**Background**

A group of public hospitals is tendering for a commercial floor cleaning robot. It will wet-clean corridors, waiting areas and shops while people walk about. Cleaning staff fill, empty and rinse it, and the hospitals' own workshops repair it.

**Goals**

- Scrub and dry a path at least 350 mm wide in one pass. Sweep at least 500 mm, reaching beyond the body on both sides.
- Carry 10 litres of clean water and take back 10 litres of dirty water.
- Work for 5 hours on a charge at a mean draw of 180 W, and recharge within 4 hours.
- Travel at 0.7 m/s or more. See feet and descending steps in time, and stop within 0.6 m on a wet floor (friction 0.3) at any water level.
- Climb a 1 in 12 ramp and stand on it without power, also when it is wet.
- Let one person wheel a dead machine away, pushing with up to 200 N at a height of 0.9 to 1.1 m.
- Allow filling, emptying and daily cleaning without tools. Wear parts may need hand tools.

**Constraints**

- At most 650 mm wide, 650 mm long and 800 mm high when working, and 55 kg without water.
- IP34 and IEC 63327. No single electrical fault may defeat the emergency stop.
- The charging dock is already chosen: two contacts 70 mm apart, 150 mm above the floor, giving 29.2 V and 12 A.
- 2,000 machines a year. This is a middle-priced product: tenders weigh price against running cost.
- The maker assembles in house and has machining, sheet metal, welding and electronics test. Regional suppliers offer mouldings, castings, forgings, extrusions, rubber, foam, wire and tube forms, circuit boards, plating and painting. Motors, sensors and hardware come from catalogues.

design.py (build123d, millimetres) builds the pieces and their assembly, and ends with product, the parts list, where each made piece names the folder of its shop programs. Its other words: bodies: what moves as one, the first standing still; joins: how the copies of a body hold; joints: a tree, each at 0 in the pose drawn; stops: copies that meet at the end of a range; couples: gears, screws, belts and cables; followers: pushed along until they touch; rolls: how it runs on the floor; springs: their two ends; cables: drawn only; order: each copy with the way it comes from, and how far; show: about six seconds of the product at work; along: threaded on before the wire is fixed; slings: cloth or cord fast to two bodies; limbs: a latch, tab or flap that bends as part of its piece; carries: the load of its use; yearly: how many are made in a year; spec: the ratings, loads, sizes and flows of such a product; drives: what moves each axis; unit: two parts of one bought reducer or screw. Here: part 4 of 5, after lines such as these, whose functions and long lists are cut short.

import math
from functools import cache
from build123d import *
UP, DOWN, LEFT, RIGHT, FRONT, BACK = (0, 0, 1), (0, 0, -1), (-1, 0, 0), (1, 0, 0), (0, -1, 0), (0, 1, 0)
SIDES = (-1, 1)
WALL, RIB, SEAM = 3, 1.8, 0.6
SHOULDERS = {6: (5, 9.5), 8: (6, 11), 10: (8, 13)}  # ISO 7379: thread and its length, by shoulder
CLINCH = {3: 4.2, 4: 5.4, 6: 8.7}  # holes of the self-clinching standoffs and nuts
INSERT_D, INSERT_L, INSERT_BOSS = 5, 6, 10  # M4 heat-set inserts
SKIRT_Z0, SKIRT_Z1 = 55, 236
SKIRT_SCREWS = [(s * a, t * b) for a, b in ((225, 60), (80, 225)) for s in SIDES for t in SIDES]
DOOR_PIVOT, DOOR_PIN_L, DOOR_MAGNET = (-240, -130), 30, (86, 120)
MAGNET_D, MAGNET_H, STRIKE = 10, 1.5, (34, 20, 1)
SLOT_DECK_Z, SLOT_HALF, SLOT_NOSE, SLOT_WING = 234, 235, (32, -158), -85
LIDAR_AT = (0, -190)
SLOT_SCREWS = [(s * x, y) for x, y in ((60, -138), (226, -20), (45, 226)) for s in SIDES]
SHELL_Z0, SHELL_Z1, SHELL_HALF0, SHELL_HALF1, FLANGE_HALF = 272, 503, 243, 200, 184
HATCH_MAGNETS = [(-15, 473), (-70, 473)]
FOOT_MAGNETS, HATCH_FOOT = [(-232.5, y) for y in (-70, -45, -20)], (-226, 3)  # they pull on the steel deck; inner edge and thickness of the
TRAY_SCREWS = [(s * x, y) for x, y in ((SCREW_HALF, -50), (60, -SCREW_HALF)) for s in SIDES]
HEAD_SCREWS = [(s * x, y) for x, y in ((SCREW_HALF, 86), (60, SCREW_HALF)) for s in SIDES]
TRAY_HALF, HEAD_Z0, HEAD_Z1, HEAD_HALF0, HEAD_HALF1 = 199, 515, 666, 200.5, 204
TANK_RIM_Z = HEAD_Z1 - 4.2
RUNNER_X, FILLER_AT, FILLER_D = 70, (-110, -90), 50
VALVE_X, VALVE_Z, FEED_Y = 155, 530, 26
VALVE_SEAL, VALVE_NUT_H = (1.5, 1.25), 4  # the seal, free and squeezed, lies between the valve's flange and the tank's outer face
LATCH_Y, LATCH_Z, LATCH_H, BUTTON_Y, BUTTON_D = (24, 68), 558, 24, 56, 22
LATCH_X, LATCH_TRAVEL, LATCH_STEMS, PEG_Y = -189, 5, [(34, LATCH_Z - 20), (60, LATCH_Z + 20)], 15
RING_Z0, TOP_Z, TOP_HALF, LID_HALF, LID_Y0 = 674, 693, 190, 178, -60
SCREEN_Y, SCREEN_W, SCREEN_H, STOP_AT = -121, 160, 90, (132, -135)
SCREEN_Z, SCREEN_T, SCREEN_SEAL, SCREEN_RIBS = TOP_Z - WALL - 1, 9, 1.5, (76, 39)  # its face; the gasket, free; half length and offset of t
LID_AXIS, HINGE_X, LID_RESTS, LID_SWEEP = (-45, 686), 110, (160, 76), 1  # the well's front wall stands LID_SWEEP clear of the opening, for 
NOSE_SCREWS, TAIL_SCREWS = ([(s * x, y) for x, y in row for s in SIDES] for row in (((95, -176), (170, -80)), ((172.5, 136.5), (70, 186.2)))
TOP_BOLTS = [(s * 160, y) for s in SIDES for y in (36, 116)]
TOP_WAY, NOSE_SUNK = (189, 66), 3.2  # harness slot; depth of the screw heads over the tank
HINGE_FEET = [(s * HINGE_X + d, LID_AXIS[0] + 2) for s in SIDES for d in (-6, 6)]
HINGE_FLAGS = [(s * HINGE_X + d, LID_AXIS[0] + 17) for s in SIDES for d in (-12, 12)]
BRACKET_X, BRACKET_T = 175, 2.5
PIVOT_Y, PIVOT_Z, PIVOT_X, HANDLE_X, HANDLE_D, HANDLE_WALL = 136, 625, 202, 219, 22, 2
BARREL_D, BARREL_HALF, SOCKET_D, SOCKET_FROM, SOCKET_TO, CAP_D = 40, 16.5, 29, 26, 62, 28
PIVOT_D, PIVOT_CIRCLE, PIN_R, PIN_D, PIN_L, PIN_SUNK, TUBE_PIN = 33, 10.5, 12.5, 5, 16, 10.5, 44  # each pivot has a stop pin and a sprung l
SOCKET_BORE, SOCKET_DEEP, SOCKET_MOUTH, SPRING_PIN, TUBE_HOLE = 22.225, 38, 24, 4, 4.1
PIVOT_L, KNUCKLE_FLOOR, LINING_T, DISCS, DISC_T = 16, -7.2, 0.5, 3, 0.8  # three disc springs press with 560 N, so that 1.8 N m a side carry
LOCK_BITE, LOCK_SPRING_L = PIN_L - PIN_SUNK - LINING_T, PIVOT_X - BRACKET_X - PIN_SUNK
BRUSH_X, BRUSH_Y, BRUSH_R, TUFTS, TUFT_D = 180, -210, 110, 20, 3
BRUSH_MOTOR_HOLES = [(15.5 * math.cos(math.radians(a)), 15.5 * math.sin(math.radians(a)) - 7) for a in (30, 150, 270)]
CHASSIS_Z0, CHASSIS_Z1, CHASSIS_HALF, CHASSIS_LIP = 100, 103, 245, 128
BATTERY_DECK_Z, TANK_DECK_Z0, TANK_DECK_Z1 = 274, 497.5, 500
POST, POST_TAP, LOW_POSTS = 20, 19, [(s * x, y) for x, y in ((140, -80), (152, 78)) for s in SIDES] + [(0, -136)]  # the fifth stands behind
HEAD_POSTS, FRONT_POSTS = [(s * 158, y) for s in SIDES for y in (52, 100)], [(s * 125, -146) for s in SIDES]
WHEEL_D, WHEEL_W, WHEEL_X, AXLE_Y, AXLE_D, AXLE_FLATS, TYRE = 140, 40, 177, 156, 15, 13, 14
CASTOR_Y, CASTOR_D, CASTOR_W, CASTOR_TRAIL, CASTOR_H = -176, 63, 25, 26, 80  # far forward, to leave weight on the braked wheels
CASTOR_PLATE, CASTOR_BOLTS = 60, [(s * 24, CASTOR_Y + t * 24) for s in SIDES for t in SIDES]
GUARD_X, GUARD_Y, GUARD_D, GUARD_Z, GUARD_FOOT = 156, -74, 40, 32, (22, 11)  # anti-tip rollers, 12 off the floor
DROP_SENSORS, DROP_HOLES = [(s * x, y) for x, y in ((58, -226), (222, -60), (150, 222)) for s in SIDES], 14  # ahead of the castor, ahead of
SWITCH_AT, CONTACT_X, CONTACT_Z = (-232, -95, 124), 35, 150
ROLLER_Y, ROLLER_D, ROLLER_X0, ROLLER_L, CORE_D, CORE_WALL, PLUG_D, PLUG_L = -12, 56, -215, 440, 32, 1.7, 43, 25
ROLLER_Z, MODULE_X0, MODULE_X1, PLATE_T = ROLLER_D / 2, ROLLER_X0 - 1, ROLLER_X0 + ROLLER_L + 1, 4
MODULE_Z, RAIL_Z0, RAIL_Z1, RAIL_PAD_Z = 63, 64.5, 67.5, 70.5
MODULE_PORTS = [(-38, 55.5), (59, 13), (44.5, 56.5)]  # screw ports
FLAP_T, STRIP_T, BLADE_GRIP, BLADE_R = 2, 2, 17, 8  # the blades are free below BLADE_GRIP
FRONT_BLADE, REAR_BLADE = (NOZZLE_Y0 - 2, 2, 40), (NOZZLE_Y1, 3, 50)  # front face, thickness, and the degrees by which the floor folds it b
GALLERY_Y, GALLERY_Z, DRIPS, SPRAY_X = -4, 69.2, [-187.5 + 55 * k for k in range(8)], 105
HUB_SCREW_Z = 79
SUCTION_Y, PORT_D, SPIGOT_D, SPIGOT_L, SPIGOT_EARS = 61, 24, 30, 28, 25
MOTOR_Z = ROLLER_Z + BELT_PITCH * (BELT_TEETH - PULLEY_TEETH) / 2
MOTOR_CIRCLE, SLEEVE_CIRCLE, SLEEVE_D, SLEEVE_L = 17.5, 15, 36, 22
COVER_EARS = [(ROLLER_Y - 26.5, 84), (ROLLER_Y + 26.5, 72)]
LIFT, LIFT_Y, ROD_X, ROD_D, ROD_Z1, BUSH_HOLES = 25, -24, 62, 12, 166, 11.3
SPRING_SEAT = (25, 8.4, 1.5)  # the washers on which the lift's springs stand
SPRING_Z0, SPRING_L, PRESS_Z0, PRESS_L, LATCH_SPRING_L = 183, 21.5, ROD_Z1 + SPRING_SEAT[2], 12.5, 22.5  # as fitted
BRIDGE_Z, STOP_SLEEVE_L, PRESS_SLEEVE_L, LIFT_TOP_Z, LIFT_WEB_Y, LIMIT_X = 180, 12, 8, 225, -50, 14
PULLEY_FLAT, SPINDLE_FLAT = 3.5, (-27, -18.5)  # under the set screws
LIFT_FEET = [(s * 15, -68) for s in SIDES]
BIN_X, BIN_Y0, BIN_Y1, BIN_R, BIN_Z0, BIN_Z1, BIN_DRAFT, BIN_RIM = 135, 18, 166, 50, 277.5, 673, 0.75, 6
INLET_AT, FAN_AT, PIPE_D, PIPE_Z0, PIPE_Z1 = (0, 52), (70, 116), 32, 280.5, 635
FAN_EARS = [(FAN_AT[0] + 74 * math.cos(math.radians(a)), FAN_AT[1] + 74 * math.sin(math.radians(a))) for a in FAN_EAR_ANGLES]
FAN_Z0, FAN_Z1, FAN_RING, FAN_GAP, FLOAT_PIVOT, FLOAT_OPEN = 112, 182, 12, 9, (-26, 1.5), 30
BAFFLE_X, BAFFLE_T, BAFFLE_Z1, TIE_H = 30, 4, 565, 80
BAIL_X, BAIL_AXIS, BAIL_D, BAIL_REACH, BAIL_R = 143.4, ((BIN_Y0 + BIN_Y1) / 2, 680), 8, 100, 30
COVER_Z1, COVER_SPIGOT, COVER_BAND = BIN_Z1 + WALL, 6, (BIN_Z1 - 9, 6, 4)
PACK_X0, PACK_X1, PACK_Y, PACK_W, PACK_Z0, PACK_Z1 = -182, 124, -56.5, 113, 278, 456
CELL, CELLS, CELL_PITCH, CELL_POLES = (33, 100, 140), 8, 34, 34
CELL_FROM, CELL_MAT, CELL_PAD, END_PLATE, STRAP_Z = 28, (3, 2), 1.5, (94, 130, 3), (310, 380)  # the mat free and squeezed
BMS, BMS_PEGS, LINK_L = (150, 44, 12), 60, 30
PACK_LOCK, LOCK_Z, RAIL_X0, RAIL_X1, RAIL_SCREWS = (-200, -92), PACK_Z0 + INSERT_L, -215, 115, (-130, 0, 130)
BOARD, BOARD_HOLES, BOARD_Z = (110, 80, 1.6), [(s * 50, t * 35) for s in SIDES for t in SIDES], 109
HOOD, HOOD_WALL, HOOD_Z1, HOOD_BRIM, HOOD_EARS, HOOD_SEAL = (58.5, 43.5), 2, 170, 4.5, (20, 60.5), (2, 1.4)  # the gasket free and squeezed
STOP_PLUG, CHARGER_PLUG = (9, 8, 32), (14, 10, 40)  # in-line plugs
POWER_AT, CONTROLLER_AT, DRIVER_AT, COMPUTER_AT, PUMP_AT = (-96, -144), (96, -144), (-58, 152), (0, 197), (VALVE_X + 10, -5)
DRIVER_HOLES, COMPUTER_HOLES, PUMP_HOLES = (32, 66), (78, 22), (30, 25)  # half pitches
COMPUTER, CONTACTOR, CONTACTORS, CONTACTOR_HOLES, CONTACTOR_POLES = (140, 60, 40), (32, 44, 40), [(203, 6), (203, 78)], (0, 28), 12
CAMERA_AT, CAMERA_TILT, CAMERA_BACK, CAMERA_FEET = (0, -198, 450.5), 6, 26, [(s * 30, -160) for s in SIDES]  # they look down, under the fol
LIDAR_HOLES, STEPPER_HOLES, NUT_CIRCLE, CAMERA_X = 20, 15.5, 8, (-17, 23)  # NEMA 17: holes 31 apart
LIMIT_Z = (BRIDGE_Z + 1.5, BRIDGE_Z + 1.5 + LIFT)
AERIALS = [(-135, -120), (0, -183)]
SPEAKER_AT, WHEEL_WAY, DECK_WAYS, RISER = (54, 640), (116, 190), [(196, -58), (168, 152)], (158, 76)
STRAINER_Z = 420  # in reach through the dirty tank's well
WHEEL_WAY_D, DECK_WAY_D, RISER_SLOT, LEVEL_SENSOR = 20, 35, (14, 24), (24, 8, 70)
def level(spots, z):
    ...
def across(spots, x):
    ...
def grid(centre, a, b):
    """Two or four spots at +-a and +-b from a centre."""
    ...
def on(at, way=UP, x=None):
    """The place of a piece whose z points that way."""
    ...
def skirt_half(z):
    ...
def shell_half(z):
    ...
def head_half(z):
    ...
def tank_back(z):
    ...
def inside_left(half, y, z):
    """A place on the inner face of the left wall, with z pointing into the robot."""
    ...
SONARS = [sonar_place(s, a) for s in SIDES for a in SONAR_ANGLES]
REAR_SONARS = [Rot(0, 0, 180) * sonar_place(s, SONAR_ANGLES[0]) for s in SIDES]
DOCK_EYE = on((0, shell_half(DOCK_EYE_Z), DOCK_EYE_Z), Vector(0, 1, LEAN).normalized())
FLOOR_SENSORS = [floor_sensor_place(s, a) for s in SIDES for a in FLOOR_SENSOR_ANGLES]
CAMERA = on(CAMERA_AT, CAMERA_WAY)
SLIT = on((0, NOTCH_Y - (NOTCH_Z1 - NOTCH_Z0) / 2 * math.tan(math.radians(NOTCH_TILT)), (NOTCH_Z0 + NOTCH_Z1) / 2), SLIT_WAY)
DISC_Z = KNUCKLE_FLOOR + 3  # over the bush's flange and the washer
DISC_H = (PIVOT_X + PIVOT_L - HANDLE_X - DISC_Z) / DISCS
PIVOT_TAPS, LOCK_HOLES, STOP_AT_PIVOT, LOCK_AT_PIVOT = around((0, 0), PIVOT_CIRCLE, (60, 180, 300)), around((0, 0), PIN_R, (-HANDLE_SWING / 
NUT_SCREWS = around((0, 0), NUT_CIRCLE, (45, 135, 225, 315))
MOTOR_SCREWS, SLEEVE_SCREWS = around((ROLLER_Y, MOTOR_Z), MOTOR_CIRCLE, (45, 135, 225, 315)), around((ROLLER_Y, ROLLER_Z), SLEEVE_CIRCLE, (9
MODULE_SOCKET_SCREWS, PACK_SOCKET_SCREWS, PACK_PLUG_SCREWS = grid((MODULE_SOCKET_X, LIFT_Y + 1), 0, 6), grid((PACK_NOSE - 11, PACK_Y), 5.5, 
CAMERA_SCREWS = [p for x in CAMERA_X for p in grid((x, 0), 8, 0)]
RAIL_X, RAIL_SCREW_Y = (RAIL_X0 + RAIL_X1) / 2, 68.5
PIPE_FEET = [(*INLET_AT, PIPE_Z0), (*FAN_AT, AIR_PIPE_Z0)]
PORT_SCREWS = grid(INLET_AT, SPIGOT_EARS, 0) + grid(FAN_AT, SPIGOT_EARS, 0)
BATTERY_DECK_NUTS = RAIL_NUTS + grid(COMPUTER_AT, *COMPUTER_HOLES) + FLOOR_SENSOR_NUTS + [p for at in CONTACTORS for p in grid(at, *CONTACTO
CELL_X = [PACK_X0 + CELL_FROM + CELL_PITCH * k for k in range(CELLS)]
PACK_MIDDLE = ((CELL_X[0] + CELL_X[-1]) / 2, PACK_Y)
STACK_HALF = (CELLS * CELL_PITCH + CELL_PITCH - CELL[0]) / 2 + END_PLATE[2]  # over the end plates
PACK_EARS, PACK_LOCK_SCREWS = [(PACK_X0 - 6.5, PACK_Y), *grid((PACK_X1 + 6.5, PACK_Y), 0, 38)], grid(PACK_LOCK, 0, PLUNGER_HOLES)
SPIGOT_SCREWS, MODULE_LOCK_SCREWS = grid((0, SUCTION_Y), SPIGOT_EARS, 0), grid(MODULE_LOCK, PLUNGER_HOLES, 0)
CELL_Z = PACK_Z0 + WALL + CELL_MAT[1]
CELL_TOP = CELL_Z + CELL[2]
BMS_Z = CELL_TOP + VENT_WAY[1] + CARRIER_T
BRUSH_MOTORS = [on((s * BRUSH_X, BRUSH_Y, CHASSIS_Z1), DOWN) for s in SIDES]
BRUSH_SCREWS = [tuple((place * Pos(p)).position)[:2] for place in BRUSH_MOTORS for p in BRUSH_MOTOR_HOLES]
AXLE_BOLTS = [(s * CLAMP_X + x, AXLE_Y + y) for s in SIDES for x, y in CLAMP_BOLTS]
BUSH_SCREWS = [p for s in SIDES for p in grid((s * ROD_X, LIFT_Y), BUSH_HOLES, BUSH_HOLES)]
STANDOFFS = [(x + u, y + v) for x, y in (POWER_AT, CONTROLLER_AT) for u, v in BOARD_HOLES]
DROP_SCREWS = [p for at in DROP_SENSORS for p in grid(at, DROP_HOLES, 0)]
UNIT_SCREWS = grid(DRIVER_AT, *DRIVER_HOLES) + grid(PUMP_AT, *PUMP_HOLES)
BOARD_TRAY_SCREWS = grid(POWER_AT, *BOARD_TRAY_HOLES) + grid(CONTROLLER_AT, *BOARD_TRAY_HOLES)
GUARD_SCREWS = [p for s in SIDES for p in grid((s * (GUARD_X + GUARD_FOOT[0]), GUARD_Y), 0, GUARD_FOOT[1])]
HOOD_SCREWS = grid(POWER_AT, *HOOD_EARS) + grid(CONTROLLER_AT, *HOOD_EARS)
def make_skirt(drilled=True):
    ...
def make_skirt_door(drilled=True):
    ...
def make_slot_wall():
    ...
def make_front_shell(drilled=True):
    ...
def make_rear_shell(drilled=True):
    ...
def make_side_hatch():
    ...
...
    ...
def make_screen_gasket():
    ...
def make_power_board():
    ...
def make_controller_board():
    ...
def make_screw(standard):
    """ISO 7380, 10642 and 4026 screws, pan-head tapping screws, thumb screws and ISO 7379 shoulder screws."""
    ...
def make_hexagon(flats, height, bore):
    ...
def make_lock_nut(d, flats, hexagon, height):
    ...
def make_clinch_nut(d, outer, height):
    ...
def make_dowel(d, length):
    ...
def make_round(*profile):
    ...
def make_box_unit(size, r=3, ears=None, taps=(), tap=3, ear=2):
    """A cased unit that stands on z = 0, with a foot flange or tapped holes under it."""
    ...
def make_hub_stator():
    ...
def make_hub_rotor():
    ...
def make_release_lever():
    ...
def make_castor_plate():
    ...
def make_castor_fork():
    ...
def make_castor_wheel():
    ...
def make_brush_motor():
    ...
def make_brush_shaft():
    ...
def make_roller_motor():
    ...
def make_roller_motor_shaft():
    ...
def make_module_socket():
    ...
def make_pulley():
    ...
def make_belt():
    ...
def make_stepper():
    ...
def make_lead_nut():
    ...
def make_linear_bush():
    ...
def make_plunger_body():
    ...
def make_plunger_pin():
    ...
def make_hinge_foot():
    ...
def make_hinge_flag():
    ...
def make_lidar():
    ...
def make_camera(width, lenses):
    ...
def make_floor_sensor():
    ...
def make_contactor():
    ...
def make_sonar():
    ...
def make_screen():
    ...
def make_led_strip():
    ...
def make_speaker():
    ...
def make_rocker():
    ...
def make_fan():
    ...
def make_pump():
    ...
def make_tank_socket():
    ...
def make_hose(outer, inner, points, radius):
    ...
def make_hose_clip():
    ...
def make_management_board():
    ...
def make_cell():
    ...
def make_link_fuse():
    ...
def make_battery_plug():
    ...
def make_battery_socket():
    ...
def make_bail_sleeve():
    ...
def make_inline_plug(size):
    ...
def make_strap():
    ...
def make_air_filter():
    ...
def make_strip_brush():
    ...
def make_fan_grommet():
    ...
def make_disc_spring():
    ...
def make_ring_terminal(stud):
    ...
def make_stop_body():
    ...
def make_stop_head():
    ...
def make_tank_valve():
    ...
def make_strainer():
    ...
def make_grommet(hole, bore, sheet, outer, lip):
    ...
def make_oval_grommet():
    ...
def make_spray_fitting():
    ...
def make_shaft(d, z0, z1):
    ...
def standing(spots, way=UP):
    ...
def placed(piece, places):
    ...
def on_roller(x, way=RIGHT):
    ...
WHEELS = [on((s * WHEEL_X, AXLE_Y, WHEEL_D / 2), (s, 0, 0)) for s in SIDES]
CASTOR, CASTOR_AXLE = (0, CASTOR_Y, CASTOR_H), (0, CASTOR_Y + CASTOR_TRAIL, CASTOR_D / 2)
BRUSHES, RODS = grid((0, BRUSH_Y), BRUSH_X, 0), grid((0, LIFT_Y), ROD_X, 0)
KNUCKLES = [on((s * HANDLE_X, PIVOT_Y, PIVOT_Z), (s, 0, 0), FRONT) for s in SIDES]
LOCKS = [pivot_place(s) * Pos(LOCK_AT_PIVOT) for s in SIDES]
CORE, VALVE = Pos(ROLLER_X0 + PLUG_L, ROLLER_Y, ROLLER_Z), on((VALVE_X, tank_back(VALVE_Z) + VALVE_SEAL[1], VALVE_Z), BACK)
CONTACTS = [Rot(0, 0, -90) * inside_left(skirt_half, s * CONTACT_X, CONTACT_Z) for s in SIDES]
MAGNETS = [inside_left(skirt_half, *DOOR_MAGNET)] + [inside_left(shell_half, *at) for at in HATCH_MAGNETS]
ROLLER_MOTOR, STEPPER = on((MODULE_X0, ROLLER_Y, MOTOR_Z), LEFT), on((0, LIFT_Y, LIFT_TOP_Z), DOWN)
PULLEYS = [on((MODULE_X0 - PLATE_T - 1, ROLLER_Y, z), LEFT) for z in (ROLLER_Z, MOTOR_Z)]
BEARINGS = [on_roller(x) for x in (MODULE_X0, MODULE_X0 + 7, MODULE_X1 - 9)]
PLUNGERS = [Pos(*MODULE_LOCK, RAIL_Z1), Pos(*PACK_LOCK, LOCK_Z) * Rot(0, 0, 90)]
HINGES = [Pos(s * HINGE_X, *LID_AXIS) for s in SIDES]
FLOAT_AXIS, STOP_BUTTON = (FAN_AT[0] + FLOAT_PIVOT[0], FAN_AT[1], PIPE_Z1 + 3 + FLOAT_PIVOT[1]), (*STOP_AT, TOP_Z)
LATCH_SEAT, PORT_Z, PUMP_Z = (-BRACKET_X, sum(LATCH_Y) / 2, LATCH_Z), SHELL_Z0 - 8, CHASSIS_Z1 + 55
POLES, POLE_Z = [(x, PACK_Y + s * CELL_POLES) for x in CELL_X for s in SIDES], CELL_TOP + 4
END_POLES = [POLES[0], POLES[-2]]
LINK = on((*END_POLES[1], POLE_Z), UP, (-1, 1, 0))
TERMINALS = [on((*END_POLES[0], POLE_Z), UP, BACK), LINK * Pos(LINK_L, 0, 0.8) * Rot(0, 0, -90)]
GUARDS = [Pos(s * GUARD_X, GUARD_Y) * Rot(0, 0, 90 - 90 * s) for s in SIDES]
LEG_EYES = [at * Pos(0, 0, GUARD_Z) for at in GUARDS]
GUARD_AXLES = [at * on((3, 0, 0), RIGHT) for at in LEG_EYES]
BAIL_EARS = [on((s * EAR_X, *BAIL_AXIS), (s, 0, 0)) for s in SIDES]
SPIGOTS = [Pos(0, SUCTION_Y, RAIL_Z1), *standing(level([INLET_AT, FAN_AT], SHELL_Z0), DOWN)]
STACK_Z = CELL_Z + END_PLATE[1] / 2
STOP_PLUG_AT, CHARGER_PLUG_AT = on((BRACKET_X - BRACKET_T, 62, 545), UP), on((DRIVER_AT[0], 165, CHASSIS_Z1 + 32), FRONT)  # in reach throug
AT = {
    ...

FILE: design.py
    "Riser grommet": standing(level(grid((0, RISER[1]), RISER[0], 0), TANK_DECK_Z0)),
    "Board tray": standing(level([POWER_AT, CONTROLLER_AT], CHASSIS_Z0 - 3)),
    "Guard leg": GUARDS,
    "Guard roller": [at * Pos(0, 0, 0.5) for at in GUARD_AXLES],
    "Guard nut": [at * on((0, 0, 0), LEFT) for at in LEG_EYES],
    "Spring washer": standing(level(RODS, SPRING_Z0 + SPRING_L) + level(RODS, ROD_Z1)),
    "Latch bush": standing(across(LATCH_STEMS, -BRACKET_X), LEFT),
    "Baffle": [Pos(s * BAFFLE_X, 0) for s in SIDES],
    "Level sensor": standing([(-100, 11, HEAD_Z0), (-100, 12, HEAD_Z1 - LEVEL_SENSOR[2])]),
    "Tuft": [Pos(at) * tuft_place(k) for at in BRUSHES for k in range(TUFTS)],
    "Drop sensor": standing(level(DROP_SENSORS, CHASSIS_Z0), DOWN),
    "Low post": standing(level(LOW_POSTS, CHASSIS_Z1)),
    "Deck spacer": standing(level(LOW_POSTS, SKIRT_Z1)),
    "High post": standing(level(HEAD_POSTS + FRONT_POSTS, BATTERY_DECK_Z)),
    "Standoff": standing(level(STANDOFFS, CHASSIS_Z0 - 3)),
    "Limit switch": standing([(LIMIT_X, LIFT_WEB_Y, z) for z in LIMIT_Z], BACK),
    "Port spigot": SPIGOTS,
    "Hose clip": [on(at, UP, LEFT) for at in ((*FAN_AT, FAN_Z1 + 22), (*INLET_AT, PORT_Z - 15), (*FAN_AT, PORT_Z - 15))],
    "Battery rail": [Pos(RAIL_X, PACK_Y, BATTERY_DECK_Z) * Rot(0, 0, turn) for turn in (0, 180)],
    "Cell": standing([(x, PACK_Y, CELL_Z) for x in CELL_X]),
    "Cell pad": standing([(x - CELL[0] / 2, PACK_Y, STACK_Z) for x in (*CELL_X, CELL_X[-1] + CELL_PITCH)], LEFT),
    "End plate": [on((PACK_MIDDLE[0] + s * STACK_HALF, PACK_Y, STACK_Z), (-s, 0, 0)) for s in SIDES],
    "Cell strap": [Pos(*PACK_MIDDLE, z) for z in STRAP_Z],
    "Contactor": standing(level(CONTACTORS, BATTERY_DECK_Z)),
    "Floor sensor": FLOOR_SENSORS,
    "Ultrasonic sensor": SONARS + REAR_SONARS,
    "Magnet": [at * Pos(0, 0, -MAGNET_H) for at in MAGNETS] + standing(level(FOOT_MAGNETS, BATTERY_DECK_Z)),
    "Tank grip": grip_places(),
    "Bail sleeve": BAIL_EARS,
    "Bail washer": [at * on((0, 0, 0), DOWN) for at in BAIL_EARS],
    "Friction lining": [at * Pos(0, 0, PIVOT_X - HANDLE_X) for at in KNUCKLES],
    "Pivot washer": [at * Pos(0, 0, DISC_Z - 2) for at in KNUCKLES],
    "Disc spring": [at * on((0, 0, DISC_Z + (k + k % 2) * DISC_H), DOWN if k % 2 else UP) for at in KNUCKLES for k in range(DISCS)],
    "Busbar": standing([(x + CELL_PITCH / 2, PACK_Y + (-1) ** k * CELL_POLES, POLE_Z) for k, x in enumerate(CELL_X[:-1])]),
    "Strike plate": [inside_left(skirt_half, DOOR_MAGNET[0] + 12, DOOR_MAGNET[1])] + [inside_left(shell_half, y, z + 7) for y, z in HATCH_MAGNETS],
    "Stop pin": [pivot_place(s) * Pos(*STOP_AT_PIVOT, LOCK_SPRING_L) for s in SIDES],
    "Lock pin": [at * Pos(0, 0, LOCK_SPRING_L) for at in LOCKS],
    "Lock spring": LOCKS,
    "Cap bezel": [at * Pos(0, 0, BARREL_HALF) for at in KNUCKLES],
}
SCREWS = {  # standard, and where each head bears, or the foot of the shoulder on shoulder screws
    "Axle bolt": ("ISO7380 M6x70", standing(level(AXLE_BOLTS, WHEEL_D - CHASSIS_Z0), DOWN)),
    "Castor bolt": ("ISO7380 M6x30", standing(level(CASTOR_BOLTS, CASTOR_H - 2.5), DOWN)),
    "Brush motor screw": ("ISO7380 M3x6", standing(level(BRUSH_SCREWS, CHASSIS_Z0), DOWN)),
    "Sensor screw": ("ISO7380 M3x6", standing(level(DROP_SCREWS, CHASSIS_Z0 - 2), DOWN)),
    "Low post screw": ("ISO7380 M6x16", standing(level(LOW_POSTS, CHASSIS_Z0), DOWN)),
    "Bush screw": ("ISO7380 M4x10", standing(level(BUSH_SCREWS, CHASSIS_Z1 + 6))),
    "Chassis screw": ("ISO7380 M4x8", standing(level(LIFT_FEET + FAN_EARS, CHASSIS_Z1 + 3) + level(UNIT_SCREWS, CHASSIS_Z1 + 2))),
    "Hood screw": ("ISO7380 M4x8", standing(level(HOOD_SCREWS, CHASSIS_Z1 + HOOD_SEAL[1] + HOOD_WALL))),
    "Board screw": ("ISO7380 M3x6", standing(level(STANDOFFS, BOARD_Z + BOARD[2]))),
    "Board tray screw": ("ISO7380 M4x6", standing(level(BOARD_TRAY_SCREWS, CHASSIS_Z0 - 3), DOWN)),
    "Guard screw": ("ISO7380 M4x8", standing(level(GUARD_SCREWS, CHASSIS_Z0 - 3), DOWN)),
    "Guard axle": ("SHOULDER 8x16", GUARD_AXLES),
    "Door pivot": ("SHOULDER 6x30", [Pos(*DOOR_PIVOT, CHASSIS_Z1)]),
    "Stepper screw": ("ISO7380 M3x6", standing(level(grid((0, LIFT_Y), STEPPER_HOLES, STEPPER_HOLES), LIFT_TOP_Z - 3), DOWN)),
    "Limit screw": ("ISO7380 M3x8", standing([(LIMIT_X, LIFT_WEB_Y - 3, z) for z in LIMIT_Z], FRONT)),
    "Nut screw": ("ISO7380 M3x8", standing([(x, LIFT_Y + y, BRIDGE_Z - 3.5) for x, y in NUT_SCREWS], DOWN)),
    "Spring post": ("SHOULDER 8x40", standing(level(RODS, ROD_Z1))),
    "Rod screw": ("ISO10642 M6x16", standing(level(RODS, RAIL_Z0), DOWN)),
    "Module lock screw": ("ISO10642 M4x16", standing(level(MODULE_LOCK_SCREWS, RAIL_Z0), DOWN)),
    "Socket screw": ("ISO10642 M4x12", standing(level(MODULE_SOCKET_SCREWS, RAIL_Z0), DOWN)),
    "Spigot screw": ("ISO10642 M4x10", standing(level(SPIGOT_SCREWS, RAIL_Z0), DOWN)),
    "Gallery plug": ("ISO4026 M6x6", [on((MODULE_X0, GALLERY_Y, GALLERY_Z), LEFT), on((MODULE_X1, GALLERY_Y, GALLERY_Z), RIGHT)]),
    "Sleeve screw": ("ISO7380 M3x10", standing(across(SLEEVE_SCREWS, MODULE_X0 - PLATE_T), LEFT)),
    "Motor screw": ("ISO7380 M4x10", standing(across(MOTOR_SCREWS, MODULE_X0 - PLATE_T), LEFT)),
    "Pulley screw": ("ISO4026 M4x6", [at * on((PULLEY_FLAT + 6, 0, 3.75), RIGHT) for at in PULLEYS]),
    "Drive plate screw": ("ISO7380 M4x10", standing(across(MODULE_PORTS, MODULE_X0 - PLATE_T), LEFT)),
    "Belt cover screw": ("ISO7380 M4x8", standing(across(COVER_EARS, MODULE_X0 - PLATE_T - 2.5), LEFT)),
    "Blade screw": ("ISO7380 M3x25", standing(blade_spots(sum(REAR_BLADE[:2]) + STRIP_T), BACK)),
    "End cap screw": ("THUMB M3x10", standing(across(MODULE_PORTS[:2], MODULE_X1 + WALL), RIGHT)),
    "Lidar screw": ("ISO7380 M3x8", standing(level(grid(LIDAR_AT, LIDAR_HOLES, LIDAR_HOLES), SKIRT_Z1))),
    "Skirt screw": ("TAPPING 3.5x9.5", standing(level(SKIRT_SCREWS, SKIRT_Z1))),
    "Slot wall screw": ("TAPPING 3.5x9.5", standing(level(SLOT_SCREWS, SLOT_DECK_Z), DOWN)),
    "High post screw": ("ISO7380 M6x16", standing(level(HEAD_POSTS + FRONT_POSTS, SHELL_Z0), DOWN)),
    "Port screw": ("ISO7380 M4x8", standing(level(PORT_SCREWS, BATTERY_DECK_Z))),
    "Battery plug screw": ("ISO7380 M4x8", standing(level(PACK_PLUG_SCREWS, SHELL_Z0), DOWN)),
    "Battery socket screw": ("ISO10642 M4x10", standing(level(PACK_SOCKET_SCREWS, PACK_Z0), DOWN)),
    "Battery deck screw": ("ISO7380 M4x10", standing(level(BATTERY_DECK_NUTS, PACK_Z0))),
    "Deck bolt": ("ISO7380 M6x50", standing(level(LOW_POSTS, BATTERY_DECK_Z))),
    "Camera screw": ("ISO7380 M3x6", [CAMERA * on((x, y, -CAMERA_BACK - 2), DOWN) for x, y in CAMERA_SCREWS]),
    "Camera bracket screw": ("ISO7380 M4x6", standing(level(CAMERA_FEET, TANK_DECK_Z1))),
    "Tank deck screw": ("ISO7380 M6x16", standing(level(FRONT_POSTS, TANK_DECK_Z1))),
    "Coupling screw": ("ISO7380 M3x8", standing(level(grid((VALVE_X, FEED_Y - 6), 11, 0), HEAD_Z0 - WALL), DOWN)),
    "Tray screw": ("ISO10642 M4x20", standing(level(TRAY_SCREWS, HEAD_Z0))),
    "Bracket screw": ("ISO7380 M6x16", standing(level(HEAD_POSTS, TANK_DECK_Z1 + BRACKET_T))),
    "Head screw": ("ISO7380 M4x25", standing(level(HEAD_SCREWS, HEAD_Z0 + WALL))),
    "Pivot screw": ("ISO7380 M6x12", [pivot_place(s) * on((*p, -BRACKET_T), DOWN) for s in SIDES for p in PIVOT_TAPS]),
    "Handle pivot": (f"SHOULDER 10x{PIVOT_L}", AT["Friction lining"]),
    "Top cover screw": ("TAPPING 3.5x13", standing(level(NOSE_SCREWS, HEAD_Z1 + NOSE_SUNK) + level(TAIL_SCREWS, HEAD_Z1), DOWN)),
    "Top frame screw": ("ISO7380 M4x8", standing(level(TOP_BOLTS, HEAD_Z1 + WALL))),
    "Lid screw": ("TAPPING 3.5x9.5", standing(level(HINGE_FLAGS, LID_AXIS[1] - 6), DOWN)),
    "Hinge screw": ("ISO10642 M3x8", standing(level(HINGE_FEET, HEAD_Z1), DOWN)),
    "Terminal screw": ("ISO7380 M4x8", standing([(*p, POLE_Z + (0.8 if p in END_POLES else 2)) for p in POLES])),
    "Bail screw": ("ISO7380 M5x12", [at * on((0, 0, -1), DOWN) for at in BAIL_EARS]),
    "Battery lock screw": ("ISO7380 M4x10", standing(level(PACK_LOCK_SCREWS, LOCK_Z + 5))),
    "Battery cover screw": ("ISO10642 M4x12", standing(level(PACK_EARS, PACK_Z0), DOWN)),
    "Hub screw": ("ISO7380 M3x8", standing(level(BRUSHES, HUB_SCREW_Z), DOWN)),
}
SUCTION_RUN = [(0, SUCTION_Y, RAIL_Z1 + 8), (0, SUCTION_Y, 140), (*INLET_AT, 215), (*INLET_AT, PORT_Z)]
SPRAY_RUN = [(VALVE_X, GALLERY_Y, PUMP_Z - 10), (VALVE_X, GALLERY_Y, 200), (SPRAY_X, GALLERY_Y, 200), (SPRAY_X, GALLERY_Y, 82)]


def screws(name):
    standard, places = SCREWS[name]
    return placed(make_screw(standard), places)


if __name__ == "__main__":
    assembly = Compound(children=[
        Location() * make_chassis(),  # Chassis-1
        *placed(make_axle_clamp(), AT["Axle clamp"]),  # Axle clamp
        *placed(make_hub_stator(), WHEELS),  # Hub motor stator
        *placed(make_hub_rotor(), WHEELS),  # Drive wheel
        *placed(make_release_lever(), AT["Brake release lever"]),  # Brake release lever
        *placed(make_clinch_nut(6, 11, 4), AT["Axle nut"]),  # Axle nut
        Pos(CASTOR) * make_castor_plate(),  # Castor plate-1
        Pos(CASTOR) * make_castor_fork(),  # Castor fork-1
        on(CASTOR_AXLE, RIGHT) * make_castor_wheel(),  # Castor wheel-1
        *placed(make_clinch_nut(6, 11, 4), AT["Castor nut"]),  # Castor nut
        *placed(make_tube(12, 6.4, CHASSIS_Z0 - CASTOR_H), AT["Castor spacer"]),  # Castor spacer
        *placed(make_guard_leg(), GUARDS),  # Guard leg
        *placed(make_round((4.1, 0), (GUARD_D / 2, 0, 3), (GUARD_D / 2, 15, 3), (4.1, 15)), AT["Guard roller"]),  # Guard roller
        *placed(make_lock_nut(6, 10, 5.2, 7), AT["Guard nut"]),  # Guard nut
        *placed(make_brush_motor(), BRUSH_MOTORS),  # Brush motor
        *placed(make_brush_shaft(), BRUSH_MOTORS),  # Brush shaft
        *placed(make_brush_hub(), standing(level(BRUSHES, 0))),  # Brush hub
        *placed(make_tuft(), AT["Tuft"]),  # Tuft
        *placed(make_box_unit((18, 12, 12), 2, (DROP_HOLES, 0)), AT["Drop sensor"]),  # Drop sensor
        *placed(make_grommet(WHEEL_WAY_D, 15, 3, 25, 2), AT["Grommet"]),  # Grommet
        *placed(make_grommet(DECK_WAY_D, 28, 2, 42, 2.2), AT["Deck grommet"]),  # Deck grommet
        *placed(make_oval_grommet(), AT["Riser grommet"]),  # Riser grommet
        *placed(make_board_tray(), AT["Board tray"]),  # Board tray
        *placed(make_low_post(), AT["Low post"]),  # Low post
        *placed(make_tube(CLINCH[3], 3, 12), AT["Standoff"]),  # Standoff
        Pos(*POWER_AT, BOARD_Z) * make_power_board(),  # Power board-1
        Pos(*CONTROLLER_AT, BOARD_Z) * make_controller_board(),  # Controller board-1
        Pos(*POWER_AT, CHASSIS_Z1) * make_power_hood(),  # Power hood-1
        Pos(*CONTROLLER_AT, CHASSIS_Z1) * make_controller_hood(),  # Controller hood-1
        *placed(make_hood_gasket(), AT["Hood gasket"]),  # Hood gasket
        *placed(make_power_gland(), AT["Power gland"]),  # Power gland
        *placed(make_controller_gland(), AT["Controller gland"]),  # Controller gland
        CHARGER_PLUG_AT * make_inline_plug(CHARGER_PLUG),  # Charger lead plug-1
        STOP_PLUG_AT * Rot(0, 0, 90) * make_inline_plug(STOP_PLUG),  # Stop lead plug-1
        Pos(*DRIVER_AT, CHASSIS_Z1) * make_box_unit((85, 118, 32), 3, DRIVER_HOLES, tap=4),  # Wheel driver-1
        on(SWITCH_AT, LEFT) * make_rocker(),  # Main switch-1
        Pos(*PUMP_AT, CHASSIS_Z1) * make_pump(),  # Water pump-1
        Pos(VALVE_X, FEED_Y, PUMP_Z - 10) * make_tube(8, 6, STRAINER_Z - PUMP_Z + 20),  # Pump tube-1
        Pos(VALVE_X, FEED_Y, STRAINER_Z) * make_strainer(),  # Strainer-1
        Pos(VALVE_X, FEED_Y, STRAINER_Z + 42) * make_tube(8, 6, HEAD_Z0 - STRAINER_Z - 43),  # Feed tube-1
        Location() * make_hose(8, 6, SPRAY_RUN, 24),  # Spray hose-1
        Pos(*FAN_AT, FAN_Z0) * make_fan(),  # Suction fan-1
        *placed(make_fan_ring(), standing([(*FAN_AT, CHASSIS_Z1), (*FAN_AT, FAN_Z1 + FAN_GAP - FAN_RING)])),  # Fan ring
        Pos(*FAN_AT, FAN_Z0 + 4) * make_fan_liner(),  # Fan liner-1
        Pos(FAN_AT) * make_fan_housing(),  # Fan housing-1
        Pos(FAN_AT) * make_fan_grommet(),  # Fan grommet-1
        Pos(*FAN_AT, FAN_Z1 + 17) * make_tube(35, SPIGOT_D, PORT_Z - FAN_Z1 - 17),  # Fan hose-1
        Location() * make_hose(35, SPIGOT_D, SUCTION_RUN, 100),  # Suction hose-1
        *placed(make_hose_clip(), AT["Hose clip"]),  # Hose clip
        *placed(make_port_spigot(), AT["Port spigot"]),  # Port spigot
        *placed(make_round((2, 0), (INSERT_D / 2, 0), (INSERT_D / 2, -INSERT_L), (2, -INSERT_L)), AT["Spigot insert"]),  # Spigot insert
        *placed(make_linear_bush(), standing(level(RODS, CHASSIS_Z1))),  # Linear bush
        Location() * make_lift_bracket(),  # Lift bracket-1
        STEPPER * make_stepper(),  # Lift motor-1
        STEPPER * make_shaft(8, -6.9, 100),  # Lead screw-1
        Pos(0, LIFT_Y, BRIDGE_Z) * make_lead_nut(),  # Lead nut-1
        *placed(make_box_unit((14, 10, 10.5), 1, taps=[(0, 0)]), AT["Limit switch"]),  # Limit switch
        Pos(0, LIFT_Y, BRIDGE_Z) * make_lift_bridge(),  # Lift bridge-1
        *placed(make_tube(12, 8.4, STOP_SLEEVE_L), standing(level(RODS, SPRING_Z0))),  # Stop sleeve
        *placed(make_lift_spring(), standing(level(RODS, SPRING_Z0))),  # Lift spring
        *placed(make_tube(12, 8.4, PRESS_SLEEVE_L), standing(level(RODS, PRESS_Z0))),  # Press sleeve
        *placed(make_press_spring(), standing(level(RODS, PRESS_Z0))),  # Press spring
        *placed(make_tube(*SPRING_SEAT), AT["Spring washer"]),  # Spring washer
        *placed(make_guide_rod(), standing(level(RODS, RAIL_PAD_Z))),  # Guide rod
        Location() * make_module_rail(),  # Module rail-1
        Location() * make_module_socket(),  # Module socket-1
        Pos(SPRAY_X, GALLERY_Y, 74) * make_spray_fitting(),  # Spray fitting-1
        *placed(make_plunger_body(), PLUNGERS),  # Plunger body
        *placed(make_plunger_pin(), PLUNGERS),  # Plunger pin
        Location() * make_module_housing(),  # Module housing-1
        Pos(0, SUCTION_Y, RAIL_Z0 - 2) * make_module_gasket(),  # Module gasket-1
        Location() * make_squeegee_carrier(),  # Squeegee carrier-1
        Location() * make_squeegee_boot(),  # Squeegee boot-1
        Location() * make_front_blade(),  # Front blade-1
        Location() * make_rear_blade(),  # Rear blade-1
        Location() * make_blade_strip(),  # Blade strip-1
        *placed(make_end_flap(), AT["End flap"]),  # End flap
        Location() * make_litter_tray(),  # Litter tray-1
        Location() * make_litter_lip(),  # Litter lip-1
        Location() * make_drive_plate(),  # Drive plate-1
        Location() * make_belt_cover(),  # Belt cover-1
        Location() * make_end_cap(),  # End cap-1
        on_roller(MODULE_X0) * make_bearing_sleeve(),  # Bearing sleeve-1
        *placed(make_tube(12.5, 8, 7), BEARINGS),  # Inner ring
        *placed(make_tube(22, 13, 7), BEARINGS),  # Outer ring
        on_roller(MODULE_X0 + SLEEVE_L - 5) * make_tube(18, 10, 5),  # Lip seal-1
        on_roller(SPINDLE_X) * make_spindle(),  # Spindle-1
        on((SPINDLE_X + DOG_AT, ROLLER_Y - 10, ROLLER_Z), BACK) * make_dowel(3, 20),  # Drive pin-1
        on_roller(MODULE_X0, LEFT) * make_tube(11, 8.2, PLATE_T + 1),  # Pulley spacer-1
        ROLLER_MOTOR * make_roller_motor(),  # Roller motor-1
        ROLLER_MOTOR * make_roller_motor_shaft(),  # Roller motor shaft-1
        *placed(make_pulley(), PULLEYS),  # Pulley
        PULLEYS[0] * Pos(0, 0, 13.85) * Rot(0, 0, 180) * make_belt(),  # Belt-1
        CORE * make_roller_core(),  # Roller core-1
        *placed(make_strip_brush(), AT["Strip brush"]),  # Strip brush
        *placed(make_roller_pad(), AT["Roller pad"]),  # Roller pad
        *placed(make_roller_sleeve(), AT["Roller sleeve"]),  # Roller sleeve
        on_roller(ROLLER_X0) * make_drive_plug(),  # Drive plug-1
        on_roller(ROLLER_X0 + ROLLER_L, LEFT) * make_idler_plug(),  # Idler plug-1
        on_roller(MODULE_X1 - 10) * make_dowel(8, 20),  # Idler pin-1
        Location() * make_skirt(),  # Skirt-1
        Location() * make_skirt_door(),  # Skirt door-1
        *placed(make_round((0, 0), (MAGNET_D / 2, 0), (MAGNET_D / 2, MAGNET_H), (0, MAGNET_H)), AT["Magnet"]),  # Magnet
        *placed(make_strike_plate(), AT["Strike plate"]),  # Strike plate
        *placed(make_charging_contact(), [at * on((0, 0, -WALL), DOWN) for at in CONTACTS]),  # Charging contact
        *placed(make_hexagon(10, 3, 6), CONTACTS),  # Contact back nut
        *placed(make_ring_terminal(6), [at * Pos(0, 0, 3) * Rot(0, 0, 90) for at in CONTACTS]),  # Contact terminal

        *placed(make_lock_nut(6, 10, 5.2, 7), [at * Pos(0, 0, 3.8) for at in CONTACTS]),  # Contact nut
        Location() * make_slot_deck(),  # Slot deck-1
        Location() * make_slot_wall(),  # Slot wall-1
        Pos(*LIDAR_AT, SLOT_DECK_Z) * make_lidar(),  # Lidar-1
        *placed(make_tube(12, 6.4, SHELL_Z0 - SKIRT_Z1), AT["Deck spacer"]),  # Deck spacer
        Location() * make_battery_deck(),  # Battery deck-1
        *placed(make_clinch_nut(4, 7.9, 2), AT["Deck nut"]),  # Deck nut
        *placed(make_high_post(), AT["High post"]),  # High post
        *placed(make_battery_rail(), AT["Battery rail"]),  # Battery rail
        Location() * make_battery_plug(),  # Battery plug-1
        *placed(make_contactor(), AT["Contactor"]),  # Contactor
        *placed(make_floor_sensor(), FLOOR_SENSORS),  # Floor sensor
        Pos(*COMPUTER_AT, BATTERY_DECK_Z) * make_box_unit(COMPUTER, 4, COMPUTER_HOLES, tap=4, ear=4),  # Computer-1
        *placed(make_port_gasket(), standing(level([INLET_AT, FAN_AT], BATTERY_DECK_Z))),  # Port gasket
        Location() * make_battery_tray(),  # Battery tray-1
        *placed(make_round((2, 0), (INSERT_D / 2, 0), (INSERT_D / 2, -INSERT_L), (2, -INSERT_L)), AT["Tray insert"]),  # Tray insert
        Pos(*PACK_MIDDLE, PACK_Z0 + WALL) * make_cell_mat(),  # Cell mat-1
        *placed(make_cell(), AT["Cell"]),  # Cell
        *placed(make_cell_pad(), AT["Cell pad"]),  # Cell pad
        *placed(make_end_plate(), AT["End plate"]),  # End plate
        *placed(make_strap(), AT["Cell strap"]),  # Cell strap
        *placed(make_busbar(), AT["Busbar"]),  # Busbar
        *placed(make_ring_terminal(4), TERMINALS),  # Cell terminal
        LINK * make_link_fuse(),  # Battery fuse-1
        LINK * Pos(LINK_L, 0) * make_round((0, -4), (6.5, -4), (6.5, 0), (2, 0), (2, 8), (0, 8)),  # Fuse post-1
        TERMINALS[1] * Pos(0, 0, 0.8) * make_lock_nut(4, 7, 3.2, 5),  # Fuse nut-1
        Pos(*PACK_MIDDLE, CELL_TOP) * make_board_carrier(),  # Board carrier-1
        Pos(*PACK_MIDDLE, BMS_Z) * make_management_board(),  # Battery management board-1
        Location() * make_battery_socket(),  # Battery socket-1
        Location() * make_battery_cover(),  # Battery cover-1
        Location() * make_tank_deck(),  # Tank deck-1
        Location() * make_camera_bracket(),  # Camera bracket-1
        CAMERA * Pos(CAMERA_X[0], 0, -CAMERA_BACK) * make_camera(44, (-12, 12)),  # Depth camera-1
        CAMERA * Pos(CAMERA_X[1], 0, -CAMERA_BACK) * make_camera(30, (0,)),  # Colour camera-1
        Location() * make_front_shell(),  # Front shell-1
        SLIT * Pos(0, 0, -WALL - 2) * make_camera_window(),  # Camera window-1
        *placed(make_sonar(), AT["Ultrasonic sensor"]),  # Ultrasonic sensor
        DOCK_EYE * make_sonar(),  # Dock receiver-1
        Location() * make_rear_shell(),  # Rear shell-1
        Location() * make_side_hatch(),  # Side hatch-1
        Location() * make_tank_tray(),  # Tank tray-1
        Location() * make_tank_socket(),  # Coupling socket-1
        *placed(make_box_unit(LEVEL_SENSOR, 1), AT["Level sensor"]),  # Level sensor
        Location() * make_left_bracket(),  # Left bracket-1
        Location() * make_right_bracket(),  # Right bracket-1
        *placed(make_round((2.5, 1), (5.5, 1), (5.5, 0), (3.5, 0), (3.5, -11), (2.5, -11)), AT["Latch bush"]),  # Latch bush
        Location() * make_tank_latch(),  # Tank latch-1
        on(LATCH_SEAT, LEFT) * make_latch_spring(),  # Latch spring-1
        on((-200, BUTTON_Y, LATCH_Z), LEFT) * make_latch_button(),  # Latch button-1
        Location() * make_head_shell(),  # Head shell-1
        inside_left(head_half, *SPEAKER_AT) * on((0, 0, 18), DOWN) * make_speaker(),  # Speaker-1
        *placed(make_pivot_block(), [pivot_place(s) for s in SIDES]),  # Pivot block
        *placed(make_dowel(PIN_D, PIN_L), AT["Stop pin"]),  # Stop pin
        *placed(make_lock_spring(), LOCKS),  # Lock spring
        *placed(make_dowel(PIN_D, PIN_L), AT["Lock pin"]),  # Lock pin
        *placed(make_knuckle(), KNUCKLES),  # Knuckle
        *placed(make_round((5.02, 1), (9, 1), (9, 0), (6, 0), (6, -9), (5.02, -9)), [at * Pos(0, 0, KNUCKLE_FLOOR) for at in KNUCKLES]),  # Handle bush
        *placed(make_tube(18, 10.2, LINING_T), AT["Friction lining"]),  # Friction lining
        *placed(make_tube(20, 10.5, 2), AT["Pivot washer"]),  # Pivot washer
        *placed(make_disc_spring(), AT["Disc spring"]),  # Disc spring
        *placed(make_pivot_cap(), AT["Cap bezel"]),  # Pivot cap
        *placed(make_cap_bezel(), AT["Cap bezel"]),  # Cap bezel
        Location() * make_handle(),  # Handle-1
        *placed(make_tube(SPRING_PIN, 2.4, 28), standing([(s * HANDLE_X, PIVOT_Y - TUBE_PIN, PIVOT_Z - 14) for s in SIDES])),  # Handle pin
        Location() * make_top_frame(),  # Top frame-1
        Pos(0, 0, HEAD_Z1 + WALL) * make_led_strip(),  # LED strip-1
        *placed(make_box_unit((40, 12, 1), 1), standing(level(AERIALS, HEAD_Z1 + WALL))),  # Aerial
        Location() * make_light_ring(),  # Light ring-1
        Location() * make_top_cover(),  # Top cover-1
        Pos(0, SCREEN_Y, SCREEN_Z) * make_screen_gasket(),  # Screen gasket-1
        Pos(0, SCREEN_Y, SCREEN_Z) * make_screen(),  # Touch screen-1
        Pos(STOP_BUTTON) * make_stop_body(),  # Emergency stop-1
        Pos(STOP_BUTTON) * make_stop_head(),  # Stop button-1
        Pos(*STOP_AT, TOP_Z - WALL - 3) * make_hexagon(19, 3, 16),  # Stop nut-1
        *placed(make_hinge_foot(), HINGES),  # Hinge foot
        *placed(make_hinge_flag(), HINGES),  # Hinge flag
        Location() * make_lid(),  # Lid-1
        Location() * make_clean_tank(),  # Clean tank-1
        Location() * make_clean_tank_top(),  # Clean tank top-1
        *placed(make_tank_grip(), AT["Tank grip"]),  # Tank grip
        VALVE * make_tank_valve(),  # Tank valve-1
        VALVE * Pos(0, 0, -VALVE_SEAL[0]) * make_tube(18, 12, VALVE_SEAL[0]),  # Valve seal-1
        on((VALVE_X, tank_back(VALVE_Z - 9) - WALL - VALVE_NUT_H, VALVE_Z), BACK) * make_hexagon(17, VALVE_NUT_H, 12),  # Valve nut-1
        Pos(*FILLER_AT, TANK_RIM_Z - 3) * make_filler_bung(),  # Filler bung-1
        Location() * make_dirty_tank(),  # Dirty tank-1
        Location() * make_bail(),  # Bail-1
        *placed(make_bail_sleeve(), BAIL_EARS),  # Bail sleeve
        *placed(make_tube(10, 5.3, 1), AT["Bail washer"]),  # Bail washer
        *placed(make_baffle(), AT["Baffle"]),  # Baffle
        on((0, BAIL_AXIS[0] + BAFFLE_T / 2, BAFFLE_Z1 - TIE_H / 2), FRONT) * make_baffle_tie(),  # Baffle tie-1
        Pos(*FAN_AT, BIN_Z0) * make_air_filter(),  # Air filter-1
        Pos(PIPE_FEET[0]) * make_standpipe(),  # Standpipe-1
        Pos(PIPE_FEET[1]) * make_air_pipe(),  # Air pipe-1
        Pos(*INLET_AT, PIPE_Z1) * make_debris_basket(),  # Debris basket-1
        Pos(*FAN_AT, PIPE_Z1 + 3) * make_float_seat(),  # Float seat-1
        Pos(FLOAT_AXIS) * Rot(0, -FLOAT_OPEN, 0) * make_float(),  # Float-1
        Pos(FLOAT_AXIS) * on((0, -12, 0), BACK) * make_dowel(3, 24),  # Float pin-1
        Location() * make_tank_cover(),  # Tank cover-1
        Pos(0, 0, COVER_BAND[0]) * make_cover_gasket(),  # Cover gasket-1
        *screws("Axle bolt"),  # Axle bolt
        *screws("Castor bolt"),  # Castor bolt
        *screws("Brush motor screw"),  # Brush motor screw
        *screws("Sensor screw"),  # Sensor screw
        *screws("Low post screw"),  # Low post screw
        *screws("Bush screw"),  # Bush screw
        *screws("Chassis screw"),  # Chassis screw
        *screws("Hood screw"),  # Hood screw
        *screws("Board screw"),  # Board screw
        *screws("Board tray screw"),  # Board tray screw
        *screws("Guard screw"),  # Guard screw
        *screws("Guard axle"),  # Guard axle
        *screws("Door pivot"),  # Door pivot
        Pos(*DOOR_PIVOT, CHASSIS_Z0) * Rot(180, 0, 0) * make_lock_nut(5, 8, 4.7, 6.2),  # Door nut-1
        *screws("Stepper screw"),  # Stepper screw
        *screws("Limit screw"),  # Limit screw
        *screws("Nut screw"),  # Nut screw
        *screws("Spring post"),  # Spring post
        *screws("Rod screw"),  # Rod screw
        *screws("Module lock screw"),  # Module lock screw
        *screws("Socket screw"),  # Socket screw
        *screws("Spigot screw"),  # Spigot screw
        *screws("Gallery plug"),  # Gallery plug
        *screws("Sleeve screw"),  # Sleeve screw
        *screws("Motor screw"),  # Motor screw
        *screws("Pulley screw"),  # Pulley screw
        *screws("Drive plate screw"),  # Drive plate screw
        *screws("Belt cover screw"),  # Belt cover screw
        *screws("Blade screw"),  # Blade screw
        *screws("End cap screw"),  # End cap screw
        *screws("Lidar screw"),  # Lidar screw
        *screws("Skirt screw"),  # Skirt screw
        *screws("Slot wall screw"),  # Slot wall screw
        *screws("High post screw"),  # High post screw
        *screws("Port screw"),  # Port screw
        *screws("Battery plug screw"),  # Battery plug screw
        *screws("Battery socket screw"),  # Battery socket screw
        *screws("Battery deck screw"),  # Battery deck screw
        *screws("Deck bolt"),  # Deck bolt
        *screws("Camera screw"),  # Camera screw
        *screws("Camera bracket screw"),  # Camera bracket screw
        *screws("Tank deck screw"),  # Tank deck screw
        *screws("Coupling screw"),  # Coupling screw
        *screws("Tray screw"),  # Tray screw
        *screws("Bracket screw"),  # Bracket screw
        *screws("Head screw"),  # Head screw
        *screws("Pivot screw"),  # Pivot screw
        *screws("Handle pivot"),  # Handle pivot
        *screws("Top cover screw"),  # Top cover screw
        *screws("Top frame screw"),  # Top frame screw
        *screws("Lid screw"),  # Lid screw
        *screws("Hinge screw"),  # Hinge screw
        *screws("Terminal screw"),  # Terminal screw
        *screws("Battery lock screw"),  # Battery lock screw
        *screws("Battery cover screw"),  # Battery cover screw
        *screws("Hub screw"),  # Hub screw
        *screws("Bail screw"),  # Bail screw
        *placed(make_lock_nut(4, 7, 3.2, 5), AT["Cover nut"]),  # Cover nut
        *placed(make_lock_nut(4, 7, 3.2, 5), AT["Plunger nut"]),  # Plunger nut
    ])


# ---- The product

WHITE, BLACK, GREY = "#eeeff1 plastic", "#08080a plastic", "dark grey plastic"
MADE = {  # material, finish: pieces
    ("ABS", WHITE): "Skirt, Skirt door, Front shell, Rear shell, Side hatch, Head shell, Top frame, Top cover, Lid, Latch button",
    ("ABS", BLACK): "Slot wall, Tank tray, Tank latch, Belt cover, Port spigot, Fan housing, Float",
    ("ABS", "#f0a030 plastic"): "Pivot cap",
    ("ABS", "#a4a6aa plastic"): "Cap bezel",
    ("PC-ABS", BLACK): "Clean tank, Clean tank top, Tank grip",
    ("PC-ABS V0", GREY): "Battery tray, Battery cover, Board carrier, Power hood, Controller hood",
    ("PC", "#6cc0f8 plastic"): "Light ring",
    ("acrylic", "#202428 plastic"): "Camera window",
    ("PP", "grey plastic"): "Dirty tank, Baffle, Baffle tie, Standpipe, Air pipe, Debris basket, Float seat, Litter tray",
    ("PA6-GF30", BLACK): "Brush hub, End cap, Drive plug, Idler plug, Squeegee carrier",
    ("ABS", "light grey plastic"): "Tank cover",
    ("rubber EPDM", "black rubber"): "Filler bung, Squeegee boot, Litter lip, Power gland, Controller gland",
    ("rubber NR", "#8a2a20 rubber"): "Front blade, Rear blade, End flap",
    ("foam", "black foam"): "Port gasket, Module gasket, Cover gasket, Screen gasket, Hood gasket, Fan ring, Fan liner, Cell mat, Cell pad",
    ("foam", "light grey foam"): "Roller sleeve, Roller pad",
    ("structural steel S355", "zinc steel"): "Chassis, Battery deck, Tank deck, Left bracket, Right bracket, Camera bracket, Lift bracket, Lift bridge, Guard leg",
    ("stainless steel 430", "stainless steel"): "Strike plate",
    ("stainless steel 304", "stainless steel"): "Bail, Blade strip, Lift spring, Press spring, Latch spring, Lock spring",
    ("stainless steel 303", "stainless steel"): "Spindle",
    ("free-cutting steel 11SMnPb30", "zinc steel"): "Pivot block",
    ("hardened shaft steel", "chrome"): "Guide rod",
    ("aluminium 5052-H32", "black paint"): "Slot deck",
    ("aluminium 5052-H32", "aluminium"): "Drive plate, Board tray, End plate",
    ("aluminium 6063-T6", "aluminium"): "Low post, High post, Axle clamp, Module rail, Module housing, Battery rail, Roller core",
    ("aluminium 6061-T6", "aluminium"): "Bearing sleeve",
    ("aluminium 6063-T6", "#a4a6aa paint"): "Handle",
    ("aluminium A380", "#a4a6aa paint"): "Knuckle",
    ("brass C360", "nickel"): "Charging contact",
    ("copper", "tin"): "Busbar",
    ("FR4", "green"): "Power board, Controller board",
}
PITCH = {3: 0.5, 4: 0.7, 5: 0.8, 6: 1, 8: 1.25, 12: 1, 16: 1}


def threads(d, spots, way, depth, male=False):
    return [{"male": male, "d": d, "pitch": PITCH[d], "from": list(at), "to": list(Vector(at) + Vector(way) * depth)} for at in spots]


def unit(name, material, finish, grams, tapped=(), **words):
    return {"bought": name, "material": material, "finish": finish, "grams": grams, **({"threads": tapped} if tapped else {}), **words}


WET = ("Rod screw, Module lock screw, Socket screw, Spigot screw, Gallery plug, Bail screw, Bail washer, Blade screw, Sleeve screw, Motor screw, Pulley screw, Drive plate screw, Belt cover screw, Hub screw, "
       "Sensor screw, Brush motor screw, Board tray screw, Guard screw, Coupling screw, Plunger nut, Guard nut, Inner ring, Outer ring, Drive pin").split(", ")
IN_THE_SLOT = "Lidar screw, Skirt screw, High post screw, Battery plug screw, Deck nut".split(", ")
WITH_LOCK_NUTS = "Module lock screw, Battery cover screw, Door pivot, Guard axle".split(", ")


def standard_part(name, standard):
    return {"bought": standard, **({"material": "stainless steel", "finish": "stainless steel"} if name in WET else {"finish": "blackened steel"} if name in IN_THE_SLOT else {})}


def fastener(name, standard):
    lock = "" if name in WITH_LOCK_NUTS or standard.startswith("TAPPING") else " with nylon patch"
    if standard.startswith("THUMB"):
        return unit("knurled thumb screw M3 x 10, with collar, head 12 x 7.5, stainless", "stainless steel 303", "stainless steel", 3.8, threads(3, [(0, 0, 0)], DOWN, 10, True))
    if not standard.startswith("SHOULDER"):
        return standard_part(name, standard + lock)
    d, length = map(int, standard.split()[1].split("x"))
    thread, reach = SHOULDERS[d]
    return unit(f"shoulder screw {d} x {length}, M{thread}, ISO 7379, 12.9{lock}", "alloy steel 12.9, zinc flake", "zinc steel", round((length + 20) * d * d / 160), threads(thread, [(0, 0, -1)], DOWN, reach - 1, True))


HUB_MOTOR = "brushless hub motor 24 V 150 W, 5 N m, 12 N m peak, with spring-applied brake 8 N m and its release lever with detent and switch, 140 polyurethane tyre, Hall sensors and 1024-line encoder"
SWIVEL = "swivel castor 63 x 25, polyurethane tread, 80 high, plate 60 x 60, 70 kg"
GEAR_MOTOR = "gear motor 37 mm, 24 V, 100 rpm, 0.35 N m"
ROLLER_DRIVE = "brushless planetary gear motor 42 mm, 24 V 60 W, 450 rpm, 1 N m, with driver, Hall encoder and plug"
LIFT_DRIVE = "NEMA 17 stepper motor 1.3 A, 0.26 N m, with lead screw Tr8 x 2 x 100 and nut"
PLUNGER = "flanged index plunger, pin 6 x 9, travel 6, sprung"
HINGE = "concealed torque hinge 0.5 N m, with end stops"
DOWEL = "hardened dowel pin 5 m6 x 16, steel, ISO 8734"
E_STOP = "emergency stop button 16 mm, short body, latching, 2 NC, 24 V 3 A"
BOUGHT = {
    "Hub motor stator": unit(HUB_MOTOR, "steel", "steel", 1750),
    "Drive wheel": unit(HUB_MOTOR, "aluminium with a polyurethane tyre", "dark grey rubber", 950),
    "Brake release lever": unit(HUB_MOTOR, "steel", "zinc steel", 42),
    "Castor plate": unit(SWIVEL, "zinc steel", "zinc steel", 118),
    "Castor fork": unit(SWIVEL, "zinc steel", "zinc steel", 135),
    "Castor wheel": unit(SWIVEL, "polyurethane on nylon", BLACK, 60),
    "Brush motor": unit(GEAR_MOTOR, "steel", "zinc steel", 158, threads(3, level(BRUSH_MOTOR_HOLES, 0), DOWN, 4)),
    "Brush shaft": unit(GEAR_MOTOR, "steel", "steel", 7, threads(3, [(0, 0, 21)], DOWN, 8)),
    "Castor spacer": unit("aluminium round spacer M6 x 20, plain, outside 12", "aluminium 6061", "aluminium", 4.4),
    "Strip brush": unit("strip brush 17 high, 390 long, nylon bristles 0.25 in a stainless back 5 x 3.7", "PA6 bristle", BLACK, 42, flexible=True),
    "Guard roller": unit("nylon wheel 40 x 15, plain bore 8", "PA6", BLACK, 20),
    "Grommet": unit("push-in grommet with a tapered lip, for a 20 mm hole in a 3 mm panel, bore 15", "rubber EPDM", "black rubber", 2),
    "Deck grommet": unit("push-in grommet with a tapered lip, for a 35 mm hole in a 2 mm panel, bore 28", "rubber EPDM", "black rubber", 4.5),
    "Riser grommet": unit("oval rubber grommet for a slot 14 x 24 in a 5 mm wall", "rubber EPDM", "black rubber", 1.5),
    "Fan grommet": unit("split cable grommet for a notch 12 x 9, leads 4 and 2.5", "rubber EPDM", "black rubber", 0.7),
    "Tuft": unit("straight nylon bristle tuft 3 x 110", "PA6 bristle", BLACK, 0.6, flexible=True),
    "Drop sensor": unit("infrared drop sensor 5 V", "ABS", BLACK, 6),
    "Floor sensor": unit("multi-zone time-of-flight sensor 5 V, 45 degree field, 2 m, in an angled case", "ABS", BLACK, 8),
    "Dock receiver": unit("sealed infrared dock receiver 5 V, snap-in, for a 20 mm hole", "ABS", "#dcdde0 plastic", 8),
    "Contactor": unit("sealed DC contactor 50 A, coil 24 V 3 W, with mirror contact", "PBT", BLACK, 150),
    "Wheel driver": unit("sealed two-axis hub motor servo driver 24 V, 15 A a side, with brake outputs, CAN, IP65", "aluminium", "black paint", 420),
    "Charger lead plug": unit("sealed in-line plug and socket, keyed, 2 poles, 20 A, on a self-adhesive clip", "PA6", BLACK, 9),
    "Stop lead plug": unit("in-line plug and socket, keyed and latched, 4 poles, 3 A, on a self-adhesive clip", "PA6", "yellow plastic", 3),
    "Main switch": unit("rocker switch 21 x 15, snap-in, 24 V 10 A", "PA6", BLACK, 4),
    "Water pump": unit("diaphragm pump 24 V 10 W, 0.6 l/min, push-in ports for 8 mm tube", "PP", BLACK, 260),
    "Strainer": unit("inline water strainer with push-in ports for 8 mm tube", "PP", "white plastic", 14),
    "Pump tube": unit("water tube 8 x 6, polyurethane", "TPU", "blue plastic", 8, flexible=True),
    "Feed tube": unit("water tube 8 x 6, polyurethane", "TPU", "blue plastic", 1.5, flexible=True),
    "Spray hose": unit("water hose 8 x 6, polyurethane", "TPU", "blue plastic", 5, flexible=True),
    "Spray fitting": unit("push-in non-return valve M5, 8 mm tube, opens at 0.2 bar", "brass", "nickel", 9, threads(5, [(0, 0, 0)], DOWN, 3, True)),
    "Suction fan": unit("brushless wet vacuum fan 24 V 150 W, 20 kPa, with driver", "aluminium", "aluminium", 620),
    "Fan hose": unit("air hose 30 x 35", "rubber EPDM", "black rubber", 20),
    "Suction hose": unit("stretch suction hose 30 x 35 with a steel wire helix and push-on cuffs", "TPU", "dark grey rubber", 45, flexible=True),
    "Hose clip": unit("worm-drive hose clip 25 to 40", "stainless steel 304", "stainless steel", 16),
    "Linear bush": unit("stainless flanged linear ball bush SLMK12LUU, 12 x 21 x 57", "stainless steel", "stainless steel", 105),
    "Lift motor": unit(LIFT_DRIVE, "steel", "black paint", 214, threads(3, level(grid((0, 0), STEPPER_HOLES, STEPPER_HOLES), 0), DOWN, 4.5)),
    "Lead screw": unit(LIFT_DRIVE, "stainless steel", "stainless steel", 35),
    "Lead nut": unit(LIFT_DRIVE, "brass", "brass", 14),
    "Limit switch": unit("inductive home and limit switch 5 V, 4 mm", "PBT", "orange plastic", 5, threads(3, [(0, 0, 0)], UP, 7)),
    "Stop sleeve": unit("round spacer M8 x 12, outside 12, nylon", "PA6", "white plastic", 0.8),
    "Spring washer": unit("penny washer M8, 25 x 1.5, zinc steel", "mild steel", "zinc steel", 5.1),
    "Press sleeve": unit("round spacer M8 x 8, outside 12, nylon", "PA6", "white plastic", 0.6),
    "Module socket": unit("sealed blind-mate socket, 4 poles, 24 V 8 A, whose contacts float 1.5 each way", "PBT", BLACK, 16, threads(4, level(MODULE_SOCKET_SCREWS, RAIL_PAD_Z), UP, 8)),
    "Plunger body": unit(PLUNGER, "zinc", "zinc steel", 32),
    "Plunger pin": unit(PLUNGER, "stainless steel with a PA6 knob", "orange plastic", 12),
    "Lip seal": unit("rotary shaft seal 10 x 18 x 5, type A, nbr", "rubber NBR", "black rubber", 2),
    "Pulley spacer": unit("shaft spacer 8 x 11 x 5, stainless", "stainless steel 304", "stainless steel", 1.7),
    "Roller motor": unit(ROLLER_DRIVE, "steel", "black paint", 680, threads(4, [(y - ROLLER_Y, z - MOTOR_Z, 0) for y, z in MOTOR_SCREWS], DOWN, 8)),
    "Roller motor shaft": unit(ROLLER_DRIVE, "steel", "steel", 13),
    "Pulley": unit("timing pulley HTD 3M, 30 teeth, 9 mm belt, bore 8", "aluminium 6061", "aluminium", 24, threads(4, [(4, 0, 3.75)], RIGHT, 6)),
    "Belt": unit("timing belt round-tooth 3 mm, 9 wide, endless, 225 long, 75 teeth", "rubber CR", "black rubber", 5, flexible=True),
    "Contact terminal": unit("ring terminal M6 for 2.5 mm2 wire", "copper, tinned", "tin", 1.2),
    "Cell terminal": unit("ring terminal M4 for 6 mm2 wire", "copper, tinned", "tin", 1.5),
    "Lidar": unit("2D lidar scanner 5 V 2 W, 25 m", "PC", BLACK, 110, threads(3, level(grid((0, 0), LIDAR_HOLES, LIDAR_HOLES), 0), DOWN, 7)),
